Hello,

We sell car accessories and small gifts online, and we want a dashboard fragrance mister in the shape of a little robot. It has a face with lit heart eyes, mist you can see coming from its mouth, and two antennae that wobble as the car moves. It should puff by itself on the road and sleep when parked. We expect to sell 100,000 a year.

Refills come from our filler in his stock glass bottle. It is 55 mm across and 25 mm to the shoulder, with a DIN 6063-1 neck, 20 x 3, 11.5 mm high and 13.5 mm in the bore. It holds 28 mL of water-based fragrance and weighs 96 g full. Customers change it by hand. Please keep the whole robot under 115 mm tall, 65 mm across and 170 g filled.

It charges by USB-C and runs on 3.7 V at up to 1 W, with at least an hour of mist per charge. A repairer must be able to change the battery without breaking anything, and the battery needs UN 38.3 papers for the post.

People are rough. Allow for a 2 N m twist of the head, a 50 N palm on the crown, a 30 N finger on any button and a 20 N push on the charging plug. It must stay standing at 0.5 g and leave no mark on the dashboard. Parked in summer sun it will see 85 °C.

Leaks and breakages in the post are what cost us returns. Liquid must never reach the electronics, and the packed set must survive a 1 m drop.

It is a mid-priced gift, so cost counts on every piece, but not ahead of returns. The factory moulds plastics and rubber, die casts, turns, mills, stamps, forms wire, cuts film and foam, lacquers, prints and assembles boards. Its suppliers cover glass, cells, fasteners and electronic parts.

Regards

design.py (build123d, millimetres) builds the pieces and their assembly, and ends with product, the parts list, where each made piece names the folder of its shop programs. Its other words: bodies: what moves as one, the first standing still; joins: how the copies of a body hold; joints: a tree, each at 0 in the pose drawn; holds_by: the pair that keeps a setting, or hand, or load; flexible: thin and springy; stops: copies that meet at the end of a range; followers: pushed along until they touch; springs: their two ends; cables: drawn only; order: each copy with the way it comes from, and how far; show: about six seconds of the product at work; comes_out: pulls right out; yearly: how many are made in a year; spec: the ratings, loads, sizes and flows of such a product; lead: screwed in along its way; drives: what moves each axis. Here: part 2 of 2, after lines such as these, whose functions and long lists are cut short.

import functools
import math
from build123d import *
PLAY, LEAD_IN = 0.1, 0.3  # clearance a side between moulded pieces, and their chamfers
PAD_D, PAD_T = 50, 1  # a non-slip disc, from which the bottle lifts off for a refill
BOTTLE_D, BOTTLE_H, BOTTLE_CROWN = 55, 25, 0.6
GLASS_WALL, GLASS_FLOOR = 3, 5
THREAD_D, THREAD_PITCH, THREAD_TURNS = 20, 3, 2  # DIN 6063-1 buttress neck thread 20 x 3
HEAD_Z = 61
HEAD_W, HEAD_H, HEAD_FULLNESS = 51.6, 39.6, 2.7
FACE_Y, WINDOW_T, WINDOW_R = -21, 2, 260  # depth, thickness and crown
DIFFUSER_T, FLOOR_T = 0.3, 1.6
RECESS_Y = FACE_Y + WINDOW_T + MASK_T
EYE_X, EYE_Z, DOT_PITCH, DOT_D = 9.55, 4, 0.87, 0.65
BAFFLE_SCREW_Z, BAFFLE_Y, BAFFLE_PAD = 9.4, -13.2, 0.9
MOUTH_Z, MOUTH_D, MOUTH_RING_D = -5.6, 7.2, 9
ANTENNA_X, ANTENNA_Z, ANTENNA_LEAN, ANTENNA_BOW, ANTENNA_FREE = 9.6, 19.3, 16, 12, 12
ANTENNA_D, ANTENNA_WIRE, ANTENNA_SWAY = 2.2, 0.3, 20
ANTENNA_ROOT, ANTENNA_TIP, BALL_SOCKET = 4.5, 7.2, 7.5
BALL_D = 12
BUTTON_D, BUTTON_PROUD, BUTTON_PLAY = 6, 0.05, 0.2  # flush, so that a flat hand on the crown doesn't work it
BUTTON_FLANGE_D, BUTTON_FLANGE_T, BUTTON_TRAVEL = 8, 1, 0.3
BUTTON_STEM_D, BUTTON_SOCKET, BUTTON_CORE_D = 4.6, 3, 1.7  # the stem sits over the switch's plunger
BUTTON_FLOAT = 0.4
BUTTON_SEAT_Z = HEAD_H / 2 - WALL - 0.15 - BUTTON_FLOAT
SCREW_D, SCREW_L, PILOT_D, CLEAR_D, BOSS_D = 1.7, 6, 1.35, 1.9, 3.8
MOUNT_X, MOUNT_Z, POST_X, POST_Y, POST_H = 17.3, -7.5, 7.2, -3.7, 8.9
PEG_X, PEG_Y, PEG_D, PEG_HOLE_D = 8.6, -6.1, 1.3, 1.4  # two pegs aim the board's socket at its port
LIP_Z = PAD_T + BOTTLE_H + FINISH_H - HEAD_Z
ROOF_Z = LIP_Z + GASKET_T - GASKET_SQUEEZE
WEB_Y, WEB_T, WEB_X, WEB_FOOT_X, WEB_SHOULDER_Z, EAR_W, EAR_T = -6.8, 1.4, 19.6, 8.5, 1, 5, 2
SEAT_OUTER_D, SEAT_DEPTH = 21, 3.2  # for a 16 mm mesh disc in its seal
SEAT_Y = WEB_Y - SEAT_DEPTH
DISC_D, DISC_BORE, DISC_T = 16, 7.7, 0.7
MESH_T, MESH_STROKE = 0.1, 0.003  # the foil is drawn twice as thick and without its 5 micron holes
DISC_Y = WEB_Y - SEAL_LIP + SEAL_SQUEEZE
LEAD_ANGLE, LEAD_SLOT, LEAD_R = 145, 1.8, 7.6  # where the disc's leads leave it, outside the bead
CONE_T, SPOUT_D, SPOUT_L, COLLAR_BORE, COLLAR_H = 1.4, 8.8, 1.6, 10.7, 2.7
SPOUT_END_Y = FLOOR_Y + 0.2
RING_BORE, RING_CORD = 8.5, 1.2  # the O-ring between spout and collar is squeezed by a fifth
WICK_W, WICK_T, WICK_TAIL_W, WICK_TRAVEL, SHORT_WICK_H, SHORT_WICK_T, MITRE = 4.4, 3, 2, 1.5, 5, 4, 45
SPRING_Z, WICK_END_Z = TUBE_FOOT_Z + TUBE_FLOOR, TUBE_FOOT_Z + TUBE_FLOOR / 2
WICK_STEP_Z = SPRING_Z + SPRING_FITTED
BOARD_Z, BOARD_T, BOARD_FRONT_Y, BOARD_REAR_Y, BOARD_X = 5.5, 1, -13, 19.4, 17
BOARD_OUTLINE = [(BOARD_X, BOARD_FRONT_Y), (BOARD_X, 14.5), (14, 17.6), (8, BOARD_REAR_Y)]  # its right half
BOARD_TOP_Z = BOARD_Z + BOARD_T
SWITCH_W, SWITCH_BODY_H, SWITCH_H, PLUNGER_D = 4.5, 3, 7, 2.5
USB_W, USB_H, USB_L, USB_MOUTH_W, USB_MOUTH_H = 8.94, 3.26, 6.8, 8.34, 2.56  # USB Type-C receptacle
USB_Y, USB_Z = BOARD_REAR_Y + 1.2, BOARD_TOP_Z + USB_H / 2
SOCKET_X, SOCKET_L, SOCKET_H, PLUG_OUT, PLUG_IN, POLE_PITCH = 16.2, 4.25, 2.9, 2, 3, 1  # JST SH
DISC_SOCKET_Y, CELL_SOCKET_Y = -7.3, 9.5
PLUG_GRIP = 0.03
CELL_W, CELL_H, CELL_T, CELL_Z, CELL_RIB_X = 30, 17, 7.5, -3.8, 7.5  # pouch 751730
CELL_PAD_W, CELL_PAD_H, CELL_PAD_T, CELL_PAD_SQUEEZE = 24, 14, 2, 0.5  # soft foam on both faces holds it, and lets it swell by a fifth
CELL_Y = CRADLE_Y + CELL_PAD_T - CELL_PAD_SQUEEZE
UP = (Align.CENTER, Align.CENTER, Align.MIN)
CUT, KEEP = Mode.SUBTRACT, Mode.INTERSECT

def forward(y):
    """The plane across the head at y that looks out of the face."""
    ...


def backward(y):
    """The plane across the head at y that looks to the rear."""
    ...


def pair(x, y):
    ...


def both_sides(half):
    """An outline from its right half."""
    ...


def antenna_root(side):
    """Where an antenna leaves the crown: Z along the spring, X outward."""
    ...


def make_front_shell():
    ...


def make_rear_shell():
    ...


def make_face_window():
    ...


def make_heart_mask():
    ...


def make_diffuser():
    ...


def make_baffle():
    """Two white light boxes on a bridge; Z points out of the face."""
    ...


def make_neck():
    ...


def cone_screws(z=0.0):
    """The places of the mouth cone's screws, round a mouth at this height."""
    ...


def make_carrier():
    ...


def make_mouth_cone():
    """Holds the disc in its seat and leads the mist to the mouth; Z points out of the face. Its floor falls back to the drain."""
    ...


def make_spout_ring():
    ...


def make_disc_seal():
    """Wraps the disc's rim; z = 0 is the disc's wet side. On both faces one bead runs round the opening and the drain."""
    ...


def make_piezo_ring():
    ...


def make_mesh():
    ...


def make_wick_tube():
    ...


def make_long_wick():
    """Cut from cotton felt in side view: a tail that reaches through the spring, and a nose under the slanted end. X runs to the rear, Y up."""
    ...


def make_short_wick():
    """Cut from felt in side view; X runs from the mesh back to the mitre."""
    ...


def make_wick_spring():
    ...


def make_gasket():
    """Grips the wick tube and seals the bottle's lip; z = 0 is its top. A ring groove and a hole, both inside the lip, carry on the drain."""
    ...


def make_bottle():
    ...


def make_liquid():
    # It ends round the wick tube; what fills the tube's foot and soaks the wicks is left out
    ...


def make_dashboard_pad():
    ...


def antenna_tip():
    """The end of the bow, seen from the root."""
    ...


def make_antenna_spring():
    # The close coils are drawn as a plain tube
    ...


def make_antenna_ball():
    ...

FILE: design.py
def make_button():
    """z = 0 is the top of the flange."""
    cap, top, seat = BUTTON_D / 2, HEAD_H / 2 + BUTTON_PROUD - BUTTON_SEAT_Z, BOARD_TOP_Z + SWITCH_H - BUTTON_SEAT_Z
    socket, core, foot = PLUNGER_D / 2 + PLAY / 2, BUTTON_CORE_D / 2, seat - BUTTON_SOCKET
    with BuildPart() as button:
        with BuildSketch(Plane.XZ):
            with BuildLine():
                Polyline((0, top), (0, -BUTTON_FLANGE_T), (core - 0.05, -BUTTON_FLANGE_T), (core, seat), (socket, seat),
                         (socket + 0.03, foot + LEAD_IN), (socket + LEAD_IN, foot), (BUTTON_STEM_D / 2, foot),
                         (BUTTON_STEM_D / 2 + 0.1, -BUTTON_FLANGE_T), (BUTTON_FLANGE_D / 2, -BUTTON_FLANGE_T), (BUTTON_FLANGE_D / 2, 0), (cap, 0), (cap - 0.02, top - 0.1))
                TangentArc((0, top), (cap - 0.02, top - 0.1), tangent=(1, 0))
            make_face()
            fillet(vertices().filter_by(lambda v: v.X > 1 and v.Y > 1), 0.25)
        revolve()
    return button.part


def make_board():
    with BuildPart() as board:
        with BuildSketch():
            Polygon(*both_sides(BOARD_OUTLINE), align=None)
            with Locations(*pair(POST_X, POST_Y)):
                Circle(CLEAR_D / 2, mode=CUT)
            with Locations(*pair(PEG_X, PEG_Y)):
                Circle(PEG_HOLE_D / 2, mode=CUT)
        extrude(amount=BOARD_T)
    return board.part


def make_usb_socket():
    """The origin lies on the board under the mouth, which looks along +Y."""
    with BuildPart() as socket:
        with BuildSketch(forward(0)):
            with Locations((0, USB_H / 2)):
                SlotOverall(USB_W, USB_H)
        extrude(amount=USB_L)
        with Locations((0, -USB_L / 2 - 1, 0)):
            Box(USB_W, USB_L - 2.4, USB_H / 2, align=UP)
        with BuildSketch(forward(0)):
            with Locations((0, USB_H / 2)):
                SlotOverall(USB_MOUTH_W, USB_MOUTH_H)
        extrude(amount=6.2, mode=CUT)
        with BuildSketch(backward(-6.2)):
            with Locations((0, USB_H / 2)):
                Rectangle(6.69, 0.7)
        extrude(amount=4.45)
    return socket.part


def make_switch():
    with BuildPart() as switch:
        Box(SWITCH_W, SWITCH_W, SWITCH_BODY_H, align=UP)
        with Locations((0, 0, SWITCH_BODY_H)):
            Hole(PLUNGER_D / 2 + 0.05, SWITCH_BODY_H - 0.7)
    return switch.part


def make_switch_plunger():
    with BuildPart() as plunger:
        with Locations((0, 0, 0.7 + BUTTON_TRAVEL)):
            Cylinder(PLUNGER_D / 2, SWITCH_H - 0.7 - BUTTON_TRAVEL, align=UP)
    return plunger.part


def plug_nose(poles, less=0.0):
    """The part of a plug that enters its socket, with the rib that keys it."""
    with BuildPart() as nose:
        with BuildSketch(Plane.YZ):
            with Locations((0, SOCKET_H / 2)):
                Rectangle(poles * POLE_PITCH + 1 - less, 1.7 - less)
            with Locations((poles * POLE_PITCH / 2, SOCKET_H / 2 + 0.8)):
                Rectangle(0.6, 0.6)
        extrude(amount=-PLUG_IN)
    return nose.part


def wire_socket(poles):
    """The origin lies on the board under the mouth, which looks along +X."""
    with BuildPart() as socket:
        Box(SOCKET_L, poles * POLE_PITCH + 2, SOCKET_H, align=(Align.MAX, Align.CENTER, Align.MIN))
        add(plug_nose(poles, PLUG_GRIP), mode=CUT)
    return socket.part


def wire_plug(poles):
    with BuildPart() as plug:
        with Locations((0, 0, SOCKET_H / 2)):
            Box(PLUG_OUT, poles * POLE_PITCH + 2, SOCKET_H - 0.4, align=(Align.MIN, Align.CENTER, Align.CENTER))
        add(plug_nose(poles))
    return plug.part


def make_disc_socket():
    return wire_socket(2)


def make_disc_plug():
    return wire_plug(2)


def make_cell_socket():
    return wire_socket(3)


def make_cell_plug():
    return wire_plug(3)


def make_cell():
    with BuildPart() as cell:
        Box(CELL_W, CELL_H, CELL_T, align=UP)
        fillet(cell.edges(), 1.5)
    return cell.part


def make_cell_pad():
    with BuildPart() as pad:
        with BuildSketch():
            RectangleRounded(CELL_PAD_W, CELL_PAD_H, 1)
        extrude(amount=CELL_PAD_T)
    return pad.part


def make_screw():
    with BuildPart() as screw:
        with BuildSketch(Plane.XZ):
            Polygon((0, -SCREW_L), (0.15, -SCREW_L), (SCREW_D / 2, 1.4 - SCREW_L), (SCREW_D / 2, 0), (1.6, 0), (1.6, 0.8), (1.1, 1.4), (0, 1.4), align=None)
        revolve()
        with BuildSketch(Plane.XY.offset(1.4)):
            Rectangle(1.7, 0.4)
            Rectangle(0.4, 1.7)
        extrude(amount=-0.8, mode=CUT)
    return screw.part


HEAD = Pos(0, 0, HEAD_Z)


def facing(x, y, z):
    """A place in the head, with the piece's Z out of the face."""
    return HEAD * Pos(x, y, z) * Rot(90, 0, 0)


def at(x, y, z):
    """A point of the head in the product."""
    return [x, y, z + HEAD_Z]


def disc_lead(side):
    """From the disc's rim through the slots in seal and seat, round the board's edge into the plug."""
    c, s = math.cos(math.radians(LEAD_ANGLE)), math.sin(math.radians(LEAD_ANGLE))
    y, apart, end_y, end_z = DISC_Y - DISC_T - 0.35, 0.4 * side, DISC_SOCKET_Y + side * POLE_PITCH / 2, BOARD_TOP_Z + SOCKET_H / 2
    end_x, turn = -SOCKET_X - PLUG_OUT, 2.4
    way = [(at(r * c + apart * s, y, MOUTH_Z + r * s - apart * c), [c, 0, s]) for r in (LEAD_R, SEAT_OUTER_D / 2 + 0.5)]
    way += [(at(end_x, end_y, end_z - 2 * turn), [-1, 0, 0]), (at(end_x - turn, end_y, end_z - turn), [0, 0, 1]), (at(end_x, end_y, end_z), [1, 0, 0])]
    return [["head", *point] for point in way]


def cell_lead(pole):
    """From the cell's right end up and round the board's edge into the plug. It bows forward for slack, inside and over the rear shell's latch."""
    turn, bow, end_y, end_z = 2.3, 4, CELL_SOCKET_Y + pole * POLE_PITCH, BOARD_TOP_Z + SOCKET_H / 2
    start_x, start_y, end_x = CELL_W / 2, CELL_Y + CELL_T / 2 + pole * POLE_PITCH, SOCKET_X + PLUG_OUT
    way = [(at(start_x, start_y, CELL_Z + 3), [1, 0, 0]), (at(end_x, end_y - bow, end_z - 2.5 * turn), [0.3, -0.3, 0.9]),
           (at(end_x + turn, end_y - bow / 2, end_z - turn / 2), [0, 0.6, 0.8]), (at(end_x, end_y, end_z), [-1, 0, 0])]
    return [["head", *point] for point in way]


if __name__ == "__main__":
    screw, diffuser, antenna_spring, antenna_ball = make_screw(), make_diffuser(), make_antenna_spring(), make_antenna_ball()
    cell_pad = make_cell_pad()
    ball_place = antenna_tip() * Pos(0, 0, ANTENNA_TIP + BALL_D / 2 - BALL_SOCKET)
    disc_socket_place = HEAD * Pos(-SOCKET_X, DISC_SOCKET_Y, BOARD_TOP_Z) * Rot(0, 0, 180)
    cell_socket_place = HEAD * Pos(SOCKET_X, CELL_SOCKET_Y, BOARD_TOP_Z)
    assembly = Compound(children=[
        Pos(0, 0, 0) * make_dashboard_pad(),  # Dashboard pad-1
        Pos(0, 0, PAD_T) * make_bottle(),  # Bottle-1
        Pos(0, 0, PAD_T + GLASS_FLOOR) * make_liquid(),  # Fragrance-1
        HEAD * make_neck(),  # Neck-1
        HEAD * make_front_shell(),  # Front shell-1
        HEAD * make_rear_shell(),  # Rear shell-1
        facing(0, FACE_Y + WINDOW_T, 0) * make_face_window(),  # Face window-1
        facing(0, RECESS_Y, 0) * make_heart_mask(),  # Heart mask-1
        *[facing(x, RECESS_Y + DIFFUSER_T, z) * diffuser for x, z in pair(EYE_X, EYE_Z)],  # Diffuser
        facing(0, BAFFLE_Y, 0) * make_baffle(),  # Light baffle-1
        HEAD * make_carrier(),  # Carrier-1
        facing(0, SEAT_Y, MOUTH_Z) * make_mouth_cone(),  # Mouth cone-1
        facing(0, SPOUT_END_Y + SPOUT_L - RING_CORD / 2, MOUTH_Z) * make_spout_ring(),  # Spout ring-1
        facing(0, DISC_Y, MOUTH_Z) * make_disc_seal(),  # Disc seal-1
        facing(0, DISC_Y, MOUTH_Z) * make_piezo_ring(),  # Piezo ring-1
        facing(0, DISC_Y, MOUTH_Z) * make_mesh(),  # Mesh-1
        HEAD * Pos(-SHORT_WICK_T / 2, DISC_Y, MOUTH_Z) * Location(Plane.YZ) * make_short_wick(),  # Short wick-1
        HEAD * Pos(-WICK_T / 2, 0, 0) * Location(Plane.YZ) * make_long_wick(),  # Long wick-1
        HEAD * make_wick_tube(),  # Wick tube-1
        HEAD * Pos(0, 0, SPRING_Z) * make_wick_spring(),  # Wick spring-1
        HEAD * Pos(0, 0, ROOF_Z) * make_gasket(),  # Bottle gasket-1
        *[HEAD * antenna_root(side) * antenna_spring for side in (-1, 1)],  # Antenna spring
        *[HEAD * antenna_root(side) * ball_place * Rot(0, 0, 90 * side) * antenna_ball for side in (-1, 1)],  # Antenna ball
        HEAD * Pos(0, 0, BUTTON_SEAT_Z) * make_button(),  # Button-1
        HEAD * Pos(0, 0, BOARD_Z) * make_board(),  # Board-1
        HEAD * Pos(0, 0, BOARD_TOP_Z) * make_switch(),  # Switch-1
        HEAD * Pos(0, 0, BOARD_TOP_Z) * make_switch_plunger(),  # Switch plunger-1
        HEAD * Pos(0, USB_Y, BOARD_TOP_Z) * make_usb_socket(),  # USB socket-1
        disc_socket_place * make_disc_socket(),  # Disc socket-1
        disc_socket_place * make_disc_plug(),  # Disc plug-1
        cell_socket_place * make_cell_socket(),  # Cell socket-1
        cell_socket_place * make_cell_plug(),  # Cell plug-1
        facing(0, CELL_Y + CELL_T, CELL_Z) * make_cell(),  # Cell-1
        *[facing(0, y, CELL_Z) * cell_pad for y in (CELL_Y, CELL_Y + CELL_T + CELL_PAD_T)],  # Cell pad
        *[facing(x, SEAT_Y - CONE_T, z) * screw for x, z in cone_screws(MOUTH_Z)],  # Screw
        *[HEAD * Pos(x, y, BOARD_TOP_Z) * screw for x, y in pair(POST_X, POST_Y)],  # Screw
        *[HEAD * Pos(x, WEB_Y + EAR_T, z) * Rot(-90, 0, 0) * screw for x, z in pair(MOUNT_X, MOUNT_Z)],  # Screw
        HEAD * Pos(0, BAFFLE_Y + BAFFLE_PAD, BAFFLE_SCREW_Z) * Rot(-90, 0, 0) * screw,  # Screw-9
    ])

GLOSS_BLACK = "#07080a gloss plastic"
FILLED_BOTTLE = "glass bottle 55 x 25 with 20 x 3 screw neck, filled with 28 mL of water-based fragrance"
MESH_DISC = "piezo mesh atomiser disc 16 mm, 108 kHz, 0.7 W, with leads"
TACT_SWITCH = "tactile switch 4.5 x 4.5 x 7, 2.6 N, 12 V 50 mA"
ANTENNAE = [("left", -1, 1), ("right", 1, 2)]
FRONT_SIDE, REAR_SIDE, ABOVE, BELOW = [0, -1, 0], [0, 1, 0], [0, 0, 1], [0, 0, -1]


def put(copies, side, travel):
    return {"put": copies, "from": side, "travel": travel}


def antenna_joints(name, side, number):
    # The spring bends along its whole free length
    pivot = list((HEAD * antenna_root(side) * Pos(0, 0, ANTENNA_FREE / 6)).position)
    lean = math.radians(ANTENNA_LEAN + ANTENNA_BOW / 2)
    bend = {"type": "hinge", "at": pivot, "range": [-ANTENNA_SWAY, ANTENNA_SWAY], "flexes": f"Antenna spring-{number}"}
    return [{"name": f"{name} sway", "on": "head", "moves": f"{name} stalk", "axis": REAR_SIDE, **bend},
            {"name": f"{name} nod", "on": f"{name} stalk", "moves": f"{name} ball", "axis": [math.cos(lean), 0, -side * math.sin(lean)], **bend}]


def antenna_ends(name, side, number):
    root = HEAD * antenna_root(side)
    return {"copy": f"Antenna spring-{number}", "from": ["head", list(root.position)], "to": [f"{name} ball", list((root * antenna_tip()).position)]}


def shaken(sway, nod, mesh, seconds):
    swing = {f"{name} {axis}": angle for name, _, _ in ANTENNAE for axis, angle in (("sway", sway), ("nod", nod))}
    return {"move": {**swing, "mesh": mesh * MESH_STROKE}, "light": True, "seconds": seconds}


def antenna_group(name, side, number):
    lean = math.radians(ANTENNA_LEAN + ANTENNA_BOW)
    return {"group": f"{name} antenna", "steps": [{"put": [f"Antenna spring-{number}"]}, put([f"Antenna ball-{number}"], [side * math.sin(lean), 0, math.cos(lean)], 10)]}


def antenna_step(name, side, number):
    """Down to the floor of the closed socket, with glue on the root's front side; the gripper holds the bow outward while it sets."""
    lean = math.radians(ANTENNA_LEAN)
    return put([f"@{name} antenna"], [side * math.sin(lean), 0, math.cos(lean)], 8)


product = {
    "name": "Dashboard robot fragrance mister",
    "yearly": 100000,
    "pieces": {
        "Front shell": {"folder": "front_shell", "material": "ABS", "finish": GLOSS_BLACK},
        "Rear shell": {"folder": "rear_shell", "material": "ABS", "finish": GLOSS_BLACK},
        "Neck": {"folder": "neck", "material": "ABS", "finish": GLOSS_BLACK},
        "Button": {"folder": "button", "material": "ABS", "finish": GLOSS_BLACK},
        "Antenna ball": {"folder": "antenna_ball", "material": "ABS", "finish": "#0c0d10 plastic"},
        "Antenna spring": {"folder": "antenna_spring", "material": "stainless steel 304", "finish": "stainless steel", "flexible": True},
        "Face window": {"folder": "face_window", "material": "PC", "finish": "#8c9496 clear"},
        "Heart mask": {"folder": "heart_mask", "material": "PET", "finish": "#040506 plastic"},
        "Diffuser": {"folder": "diffuser", "material": "PET", "finish": "#6cf5b0 plastic"},
        "Light baffle": {"folder": "light_baffle", "material": "ABS", "finish": "white plastic"},
        "Carrier": {"folder": "carrier", "material": "PP", "finish": "#28282a plastic"},
        "Mouth cone": {"folder": "mouth_cone", "material": "PP", "finish": "#4a4644 plastic"},
        "Disc seal": {"folder": "disc_seal", "material": "silicone", "finish": "white rubber"},
        "Wick tube": {"folder": "wick_tube", "material": "PP", "finish": "#e8e0d0 plastic"},
        "Wick spring": {"folder": "wick_spring", "material": "stainless steel 304", "finish": "stainless steel"},
        "Bottle gasket": {"folder": "bottle_gasket", "material": "silicone", "finish": "white rubber"},
        "Dashboard pad": {"folder": "dashboard_pad", "material": "silicone", "finish": "black rubber"},
        "Long wick": {"folder": "long_wick", "material": "felt", "finish": "#f0ead8 felt"},
        "Short wick": {"folder": "short_wick", "material": "felt", "finish": "#f0ead8 felt"},
        "Cell pad": {"folder": "cell_pad", "material": "foam", "finish": "dark grey foam"},
        "Board": {"folder": "board", "material": "FR4", "finish": "green"},
        "Bottle": {"bought": FILLED_BOTTLE, "material": "glass", "finish": "#5c7072 clear glass", "grams": 68},
        "Fragrance": {"bought": FILLED_BOTTLE, "material": "liquid", "finish": "#b0c0c0 clear", "grams": 28},
        "Spout ring": {"bought": f"ORING {RING_BORE}x{RING_CORD}", "material": "silicone"},
        "Piezo ring": {"bought": MESH_DISC, "material": "ceramic", "finish": "#d8d4c8 ceramic", "grams": 0.8},
        "Mesh": {"bought": MESH_DISC, "material": "stainless steel 316", "finish": "stainless steel", "grams": 0.02},
        "Cell": {"bought": "lithium polymer cell 751730, 3.7 V 350 mAh, with protection circuit and 10k NTC thermistor", "finish": "aluminium", "grams": 7.5},
        "Switch": {"bought": TACT_SWITCH, "finish": "black plastic", "grams": 0.15},
        "Switch plunger": {"bought": TACT_SWITCH, "finish": "black plastic", "grams": 0.04},
        "USB socket": {"bought": "USB-C receptacle, 6 pins, 5 V 3 A", "finish": "nickel", "grams": 0.6},
        "Disc socket": {"bought": "JST SH header SM02B-SRSS-TB, 1 A", "finish": "#e8e2cf plastic", "grams": 0.06},
        "Disc plug": {"bought": "JST SH plug SHR-02V-S-B, 1 A", "finish": "white plastic", "grams": 0.03},
        "Cell socket": {"bought": "JST SH header SM03B-SRSS-TB, 1 A", "finish": "#e8e2cf plastic", "grams": 0.08},
        "Cell plug": {"bought": "JST SH plug SHR-03V-S-B, 1 A", "finish": "white plastic", "grams": 0.04},
        "Screw": {"bought": "TAPPING 1.7x6"},
    },
    "bodies": {
        "bottle": ["Bottle-1", "Dashboard pad-1", "Fragrance-1"],
        "head": ["Carrier-1", "Front shell-1", "Rear shell-1", "Neck-1", "Face window-1", "Heart mask-1", "Diffuser-1", "Diffuser-2",
                 "Light baffle-1", "Mouth cone-1", "Spout ring-1", "Disc seal-1", "Piezo ring-1", "Short wick-1", "Wick tube-1", "Wick spring-1", "Bottle gasket-1",
                 "Board-1", "Switch-1", "USB socket-1", "Disc socket-1", "Disc plug-1", "Cell socket-1", "Cell plug-1", "Cell-1", "Cell pad-1", "Cell pad-2",
                 *(f"Screw-{n}" for n in range(1, 10))],
        "wick": ["Long wick-1"],
        "mesh": ["Mesh-1"],
        "button": ["Button-1"],
        "plunger": ["Switch plunger-1"],
        "left stalk": ["Antenna spring-1"],
        "left ball": ["Antenna ball-1"],
        "right stalk": ["Antenna spring-2"],
        "right ball": ["Antenna ball-2"],
    },
    "joins": [
        ["Bottle-1", "Dashboard pad-1", "rests"], ["Fragrance-1", "Bottle-1", "rests"],
        *([part, "Heart mask-1", "glue"] for part in ("Face window-1", "Front shell-1", "Diffuser-1", "Diffuser-2")),
        ["Rear shell-1", "Carrier-1", "snap"], ["Neck-1", "Carrier-1", "press"],
        ["Bottle gasket-1", "Carrier-1", "press"], ["Bottle gasket-1", "Wick tube-1", "press"],
        *([f"Cell pad-{n}", "Cell-1", "glue"] for n in (1, 2)),
        *([part, "Board-1", "solder"] for part in ("Switch-1", "USB socket-1", "Disc socket-1", "Cell socket-1")),
        ["Disc plug-1", "Disc socket-1", "press"], ["Cell plug-1", "Cell socket-1", "press"],
        *([f"Antenna spring-{n}", end, "glue"] for n in (1, 2) for end in ("Front shell-1", f"Antenna ball-{n}")),
    ],
    "joints": [
        {"name": "bottle thread", "type": "screw", "on": "bottle", "moves": "head", "at": at(0, 0, LIP_Z), "axis": ABOVE, "pitch": THREAD_PITCH,
         "range": [0, 360 * THREAD_TURNS], "comes_out": True, "holds_by": ["Bottle gasket-1", "Bottle-1"]},
        {"name": "wick", "type": "slide", "on": "head", "moves": "wick", "at": at(0, 0, WICK_STEP_Z), "axis": ABOVE, "range": [-WICK_TRAVEL, 0]},
        {"name": "mesh", "type": "slide", "on": "head", "moves": "mesh", "at": at(0, DISC_Y, MOUTH_Z), "axis": FRONT_SIDE, "range": [-MESH_STROKE, MESH_STROKE]},
        {"name": "button", "type": "slide", "on": "head", "moves": "button", "at": at(0, 0, HEAD_H / 2), "axis": BELOW,
         "range": [-BUTTON_FLOAT, BUTTON_TRAVEL], "holds_by": "hand"},  # it lies on the switch, whose dome returns it
        {"name": "switch", "type": "slide", "on": "head", "moves": "plunger", "at": at(0, 0, BOARD_TOP_Z + SWITCH_BODY_H), "axis": BELOW,
         "range": [0, BUTTON_TRAVEL]},
        *(joint for antenna in ANTENNAE for joint in antenna_joints(*antenna)),
    ],
    # The piezo ring shakes the mesh directly: 3 microns each way at 108 kHz is 2 m/s at the peak. Stroke and force are estimates.
    "drives": [{"joint": "mesh", "by": ["Piezo ring-1", "Mesh-1"], "rated": 0.5, "peak": 1, "speed": 2000}],

    "stops": [
        {"joint": "bottle thread", "at": 0, "between": ["Bottle gasket-1", "Bottle-1"]},
        {"joint": "wick", "at": 0, "between": ["Long wick-1", "Short wick-1"]},
        {"joint": "wick", "at": -WICK_TRAVEL, "between": ["Long wick-1", "Wick tube-1"]},
        {"joint": "button", "at": -BUTTON_FLOAT, "between": ["Button-1", "Rear shell-1"]},
        {"joint": "switch", "at": BUTTON_TRAVEL, "between": ["Switch plunger-1", "Switch-1"]},
    ],
    "followers": [{"joint": "switch", "between": ["Switch plunger-1", "Button-1"], "toward": -1}],
    "springs": [{"copy": "Wick spring-1", "from": ["head", at(0, 0, SPRING_Z)], "to": ["wick", at(0, 0, WICK_STEP_Z)]},
                *(antenna_ends(*antenna) for antenna in ANTENNAE)],
    # VBUS: 5 V, 0.26 A from the USB-C socket to the charger, on the board.
    # VBAT: 3.0 to 4.2 V from the protected cell by its red and black leads and a 1 A fuse; 0.25 A while misting, 0.7 A at most while tuning.
    # The cell's thermistor reaches the charger by the white lead; a second one over the cell has the controller stop all work above 60 C.
    # The mesh disc takes about 65 V peak to peak at 108 kHz, and no direct voltage, from the MOSFET and its tapped coil, by its red and black leads.
    # The controller tunes the disc by the stage's current, and stops it when it runs dry.
    # Button and vibration switch sit on the board; the lamps hang under its front edge and shine level onto the middle of the hearts.
    # A long press stops the mist; there is no stop button.
    "cables": [
        *({"d": 0.6, "finish": f"{colour} plastic", "through": disc_lead(side)} for side, colour in ((1, "red"), (-1, "black"))),
        *({"d": 0.7, "finish": f"{colour} plastic", "through": cell_lead(pole)} for pole, colour in ((-1, "red"), (0, "black"), (1, "white"))),
    ],
    "order": [
        {"group": "board", "steps": [
            {"put": ["Board-1"]},
            put(["USB socket-1", "Disc socket-1", "Cell socket-1"], ABOVE, 5),
            put(["Switch-1", "Switch plunger-1"], ABOVE, 5)]},
        {"group": "disc", "steps": [
            {"put": ["Piezo ring-1", "Mesh-1"]},
            put(["Disc seal-1"], REAR_SIDE, 5)]},
        {"group": "works", "steps": [
            {"put": ["Carrier-1"]},
            put(["Short wick-1"], FRONT_SIDE, 15),
            put(["@disc"], FRONT_SIDE, 8),
            put(["Mouth cone-1"], FRONT_SIDE, 8),
            put(["Screw-1", "Screw-2", "Screw-3", "Screw-4"], FRONT_SIDE, 12),
            put(["Spout ring-1"], FRONT_SIDE, 5),
            put(["Neck-1"], BELOW, 22),
            put(["@board"], ABOVE, 5),
            put(["Screw-5", "Screw-6"], ABOVE, 12),
            put(["Disc plug-1"], [-1, 0, 0], 8),
            put(["Button-1"], ABOVE, 6)]},
        *(antenna_group(*antenna) for antenna in ANTENNAE),
        {"group": "cell", "steps": [
            {"put": ["Cell-1"]},
            put(["Cell pad-1"], FRONT_SIDE, 5),
            put(["Cell pad-2"], REAR_SIDE, 5)]},
        {"group": "face", "steps": [
            {"put": ["Face window-1"]},
            put(["Heart mask-1"], REAR_SIDE, 5)]},
        {"group": "wick set", "steps": [
            {"put": ["Wick tube-1"]},
            put(["Wick spring-1"], ABOVE, 52),
            put(["Long wick-1"], ABOVE, 52),
            put(["Bottle gasket-1"], BELOW, 36)]},
        # The front shell lies face down in a nest; each piece stays where it is put, and no lead ties the rear shell.
        {"group": "robot", "steps": [
            {"put": ["Front shell-1"]},
            put(["@face"], FRONT_SIDE, 5),
            put(["Diffuser-1", "Diffuser-2"], REAR_SIDE, 23),
            put(["Light baffle-1"], REAR_SIDE, 23),
            put(["Screw-9"], REAR_SIDE, 23),
            put(["@works"], REAR_SIDE, 23),
            put(["Screw-7", "Screw-8"], REAR_SIDE, 32),
            put(["@cell"], REAR_SIDE, 18),
            put(["Cell plug-1"], [1, 0, 0], 5),
            put(["Rear shell-1"], REAR_SIDE, 32),
            *(antenna_step(*antenna) for antenna in ANTENNAE),
            put(["@wick set"], BELOW, 34)]},
        {"put": ["Dashboard pad-1"]},
        put(["Bottle-1", "Fragrance-1"], ABOVE, 5),
        {**put(["@robot"], ABOVE, 34), "lead": THREAD_PITCH, "at": at(0, 0, LIP_Z)},
    ],
    "show": [
        {"move": {"bottle thread": 360}, "seconds": 1.2},
        {"move": {"wick": -WICK_TRAVEL}, "seconds": 0.3},
        {"move": {"bottle thread": 0, "wick": 0}, "seconds": 1.2},
        {"move": {"button": BUTTON_TRAVEL}, "seconds": 0.4},
        {"move": {"button": 0}, "light": True, "seconds": 0.3},
        shaken(18, 0, 1, 0.4),
        shaken(-16, 0, -1, 0.5),
        shaken(0, 18, 1, 0.5),
        shaken(0, -14, -1, 0.5),
        shaken(0, 0, 0, 0.7),
    ],
    # The loads: a hard twist of the head (it shuts with 0.4 N m), a palm on the crown, a hard finger and a stiff plug.
    "spec": {"size": [BOTTLE_D, BOTTLE_D, 102], "grams": 145, "volts": 3.7, "watts": 1,
             "loads": [{"joint": "bottle thread", "newton_metres": 2},
                       {"on": "Front shell-1", "newtons": 50, "way": BELOW, "at": at(0, -6, HEAD_H / 2)},
                       {"on": "Button-1", "newtons": 30, "way": BELOW, "at": at(0, 0, HEAD_H / 2)},
                       {"on": "USB socket-1", "newtons": 20, "way": FRONT_SIDE, "at": at(0, USB_Y, USB_Z)}]},
}
